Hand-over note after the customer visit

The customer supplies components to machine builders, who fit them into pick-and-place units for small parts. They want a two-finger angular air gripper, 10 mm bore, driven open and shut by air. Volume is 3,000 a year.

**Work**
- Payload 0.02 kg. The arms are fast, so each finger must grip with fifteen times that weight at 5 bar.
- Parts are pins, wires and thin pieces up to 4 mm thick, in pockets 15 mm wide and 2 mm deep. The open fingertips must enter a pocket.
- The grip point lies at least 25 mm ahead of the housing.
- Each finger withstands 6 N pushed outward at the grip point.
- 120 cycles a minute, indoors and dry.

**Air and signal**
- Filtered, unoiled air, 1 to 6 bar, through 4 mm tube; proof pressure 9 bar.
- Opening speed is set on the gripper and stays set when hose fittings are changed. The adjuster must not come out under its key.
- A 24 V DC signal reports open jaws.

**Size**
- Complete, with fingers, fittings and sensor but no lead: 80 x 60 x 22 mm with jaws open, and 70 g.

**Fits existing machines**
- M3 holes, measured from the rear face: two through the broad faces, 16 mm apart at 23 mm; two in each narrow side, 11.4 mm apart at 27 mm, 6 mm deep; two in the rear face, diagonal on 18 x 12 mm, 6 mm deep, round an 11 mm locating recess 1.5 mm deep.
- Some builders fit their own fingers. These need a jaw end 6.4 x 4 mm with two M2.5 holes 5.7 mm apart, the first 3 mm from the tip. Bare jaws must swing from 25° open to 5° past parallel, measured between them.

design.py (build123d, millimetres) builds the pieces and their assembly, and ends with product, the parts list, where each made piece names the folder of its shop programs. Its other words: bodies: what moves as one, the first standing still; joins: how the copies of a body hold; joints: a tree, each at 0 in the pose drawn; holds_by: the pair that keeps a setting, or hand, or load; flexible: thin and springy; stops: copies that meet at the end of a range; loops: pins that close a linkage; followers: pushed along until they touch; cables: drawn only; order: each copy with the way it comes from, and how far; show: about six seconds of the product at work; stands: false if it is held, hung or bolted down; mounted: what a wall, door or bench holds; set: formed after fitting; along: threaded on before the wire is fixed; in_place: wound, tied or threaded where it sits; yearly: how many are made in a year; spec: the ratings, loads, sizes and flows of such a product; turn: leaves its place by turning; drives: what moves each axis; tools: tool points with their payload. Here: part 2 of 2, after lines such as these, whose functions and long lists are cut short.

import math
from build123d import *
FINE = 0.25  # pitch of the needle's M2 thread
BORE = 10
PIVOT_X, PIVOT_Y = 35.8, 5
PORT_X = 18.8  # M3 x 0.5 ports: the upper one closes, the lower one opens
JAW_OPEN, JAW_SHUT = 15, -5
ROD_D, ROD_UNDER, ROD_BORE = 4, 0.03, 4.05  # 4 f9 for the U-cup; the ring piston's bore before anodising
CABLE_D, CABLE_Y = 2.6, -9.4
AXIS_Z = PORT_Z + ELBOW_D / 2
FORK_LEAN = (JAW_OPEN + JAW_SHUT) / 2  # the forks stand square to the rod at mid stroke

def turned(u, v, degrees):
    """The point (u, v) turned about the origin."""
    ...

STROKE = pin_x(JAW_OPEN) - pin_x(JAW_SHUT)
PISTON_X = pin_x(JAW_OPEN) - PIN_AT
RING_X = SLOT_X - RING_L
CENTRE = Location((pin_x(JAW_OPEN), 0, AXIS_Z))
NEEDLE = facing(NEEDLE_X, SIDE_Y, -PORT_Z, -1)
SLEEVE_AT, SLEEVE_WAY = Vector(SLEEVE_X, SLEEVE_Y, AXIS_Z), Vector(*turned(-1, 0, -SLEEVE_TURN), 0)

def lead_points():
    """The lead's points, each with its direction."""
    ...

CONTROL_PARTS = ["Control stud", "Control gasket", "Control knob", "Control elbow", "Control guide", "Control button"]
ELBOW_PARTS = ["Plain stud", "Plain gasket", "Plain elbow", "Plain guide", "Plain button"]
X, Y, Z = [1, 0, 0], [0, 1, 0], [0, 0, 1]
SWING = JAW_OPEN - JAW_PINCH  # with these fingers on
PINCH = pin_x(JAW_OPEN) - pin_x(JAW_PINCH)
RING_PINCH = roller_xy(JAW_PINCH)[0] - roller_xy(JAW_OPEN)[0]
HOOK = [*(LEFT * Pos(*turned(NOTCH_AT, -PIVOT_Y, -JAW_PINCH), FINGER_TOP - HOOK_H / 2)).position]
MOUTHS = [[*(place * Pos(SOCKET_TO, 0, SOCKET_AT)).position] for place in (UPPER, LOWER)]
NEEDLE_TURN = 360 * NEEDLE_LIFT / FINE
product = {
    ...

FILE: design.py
    # Ranges and stops are those of the gripper with its hooked fingers, which stand 5 mm apart when wide open and meet after 5 degrees a jaw.
    "joints": [
        {"name": "piston", "type": "slide", "on": "body", "moves": "piston", "at": [PISTON_X, 0, AXIS_Z], "axis": [-1, 0, 0], "range": [0, PINCH]},
        {"name": "left jaw", "type": "hinge", "on": "body", "moves": "left jaw", "at": [PIVOT_X, PIVOT_Y, AXIS_Z], "axis": [0, 0, -1], "range": [0, SWING]},
        {"name": "right jaw", "type": "hinge", "on": "body", "moves": "right jaw", "at": [PIVOT_X, -PIVOT_Y, AXIS_Z], "axis": Z, "range": [0, SWING]},
        {"name": "ring piston", "type": "slide", "on": "body", "moves": "ring piston", "at": [RING_X, 0, AXIS_Z], "axis": X, "range": [0, RING_PINCH]},
        {"name": "throttle", "type": "screw", "on": "body", "moves": "needle", "at": list(NEEDLE.position), "axis": [0, -1, 0], "pitch": FINE,
         "range": [0, NEEDLE_TURN], "holds_by": ["Needle seal-1", "Body-1"]},
    ],
    "loops": [
        {"between": ["left jaw", "piston"], "type": "slot", "at": list(CENTRE.position), "axis": Z, "along": [*turned(0, 1, JAW_OPEN - FORK_LEAN), 0]},
        {"between": ["right jaw", "piston"], "type": "slot", "at": list(CENTRE.position), "axis": Z, "along": [*turned(0, 1, FORK_LEAN - JAW_OPEN), 0]},
    ],
    "followers": [{"joint": "ring piston", "between": ["Ring piston-1", "Side roller-1"], "toward": 1}],  # air pushes it, against both side rollers
    "stops": [{"joint": "piston", "at": 0, "between": ["Side roller-1", "Ring piston-1"]},  # the ring piston then sits on the slot's floor
              {"joint": "piston", "at": PINCH, "between": ["Left finger-1", "Right finger-1"]},  # with no work between the hooks; 5 N at 5 bar
              {"joint": "throttle", "at": 0, "between": ["Needle-1", "Needle collar-1"]},
              {"joint": "throttle", "at": NEEDLE_TURN, "between": ["Needle-1", "Body-1"]}],
    # The 66 mm2 round the rod give 33 N at 5 bar and 39 N at 6. The ring piston adds as much: 0.15 N m a jaw at 5 bar before friction, 0.10 rated.
    # Opening drags 80 mm of greased lip, at an estimated 0.05 N a millimetre: 4 N, against 7.9 N of thrust at 1 bar.
    "drives": [{"joint": "piston", "by": ["Body-1", "Piston-1"], "rated": 33, "peak": 39, "speed": 11}],
    "tools": [{"on": "Left finger-1", "at": HOOK, "payload_kg": 0.02}],
    # Air: 1 to 6 bar from the machine's 5/2 valve, by 4 mm tubes to the two elbows; with the air dumped the jaws go slack.
    # 24 V DC, 40 mA at most, from the machine's controller: the switch's three-core lead carries supply, return and signal to one input.
    # It is set to report open jaws; a second switch and bracket fit the slot between the ports.
    # There is no motor, brake or stop button, and no wire crosses a joint.
    "cables": [{"d": CABLE_D, "finish": "#dcdae0 plastic", "through": lead_points()}],
    "order": [
        {"put": ["Body-1"]},
        {"put": ["Ball-1"], "from": [-1, 0, 0], "travel": 5},
        {"group": "needle", "steps": [{"put": ["Needle-1"]}, {"put": ["Needle seal-1"], "from": [0, -1, 0], "travel": 8}]},
        {"put": ["@needle"], "from": Y, "travel": 10},
        {"put": ["Needle collar-1"], "from": Y, "travel": 4},
        {"group": "pistons", "steps": [
            {"put": ["Piston-1"]},
            {"put": ["Bore seal-1"], "from": [-1, 0, 0], "travel": 10},
            {"put": ["Magnet-1"], "from": [-1, 0, 0], "travel": 8},
            {"group": "ring", "steps": [{"put": ["Ring piston-1"]}, {"put": ["Bore seal-2", "Rod seal-1"], "from": [-1, 0, 0], "travel": 7}]},
            {"put": ["@ring"], "from": X, "travel": 22},
            {"group": "pin", "steps": [{"put": ["Centre pin-1"]}, {"put": ["Centre roller-1"], "from": [0, 0, -1], "travel": 10}]},
            {"put": ["@pin"], "from": Z, "travel": 10},
            {"put": ["Centre roller-2"], "from": [0, 0, -1], "travel": 6},
            {"put": ["E-clip-1"], "from": X, "travel": 5}]},
        {"put": ["@pistons"], "from": X, "travel": 32},
        {"group": "cap", "steps": [{"put": ["Cap-1"]}, {"put": ["Cap seal-1", "Bumper-1"], "from": X, "travel": 5}]},
        {"put": ["@cap"], "from": [-1, 0, 0], "travel": 10},
        {"put": ["Circlip-1"], "from": [-1, 0, 0], "travel": 5},
        *[step for n, s in ((1, 1), (2, -1)) for step in (
            {"group": f"lever {n}", "steps": [{"put": [f"Lever-{n}"]}, {"put": [f"Side roller-{n}"], "from": [0, s, 0], "travel": 6},
                                              {"put": [f"Roller pin-{n}"], "from": [0, 0, s], "travel": 8}]},
            {"put": [f"@lever {n}"], "turn": {"at": list(CENTRE.position), "axis": [0, 0, -s], "angle": JAW_OPEN - FORK_LEAN}, "from": [0, s, 0], "travel": 16},
            {"put": [f"Pivot shaft-{n}"], "from": Z, "travel": 18},
            {"put": [f"Lock screw-{n}"], "from": [0, s, 0], "travel": 8})],
        {"put": ["Left finger-1"], "from": [*turned(0, 1, JAW_OPEN), 0], "travel": 15},
        {"put": ["Finger screw-1", "Finger screw-2"], "from": [*turned(0, 1, JAW_OPEN), 0], "travel": 10},
        {"put": ["Right finger-1"], "from": [*turned(0, -1, -JAW_OPEN), 0], "travel": 15},
        {"put": ["Finger screw-3", "Finger screw-4"], "from": [*turned(0, -1, -JAW_OPEN), 0], "travel": 10},
        *[{"put": [f"{part}-1" for part in parts], "from": Y, "travel": 30} for parts in (CONTROL_PARTS, ELBOW_PARTS)],
        {"put": ["Switch bracket-1"], "from": [-1, 0, 0], "travel": 24},
        {"group": "switch", "steps": [{"put": ["Switch-1"]}, {"put": ["Switch screw-1"], "from": [0, -1, 0], "travel": 8}]},
        {"put": ["@switch"], "from": [-1, 0, 0], "travel": 24},
        {"put": ["Sleeve-1"], "from": list(SLEEVE_WAY), "travel": 20},
        {"put": ["Cable tie-1"], "in_place": "tied"},
    ],
    "show": [*[{"move": {"piston": at}, "seconds": 0.7} for at in (PINCH, 0, PINCH, 0, PINCH)],
             {"move": {"throttle": NEEDLE_TURN - 20}, "seconds": 1.5}, {"move": {"piston": 0}, "seconds": 1}],
    "stands": False,
    "mounted": ["Body-1"],
    "spec": {
        "grams": 61,  # 39 for the bare gripper; fingers, elbows and switch are an estimate
        "volts": 24,
        "work": [{"drive": "piston", "by": "fluid", "out": "left jaw", "travel": SWING, "newtons": 100, "rated": 30}],  # one jaw's half of both pistons, put on the rod
        "loads": [{"in": "Body-1", "bar": 9},
                  *[{"on": f"{hand} finger-1", "newtons": 6, "way": [0, s, 0], "at": [HOOK[0], s * HOOK[1], HOOK[2]]} for hand, s in (("Left", 1), ("Right", -1))]],
        "flows": [{"of": "air", "bar": 6, "in": MOUTHS[0], "out": [PORT_X, 0, AXIS_Z + (ROD_D + BORE) / 4]},
                  {"of": "air", "bar": 6, "in": MOUTHS[1], "out": [PISTON_X - STROKE / 2, 0, AXIS_Z], "open": {"throttle": 0}, "shut": {"throttle": NEEDLE_TURN}}],
    },
}
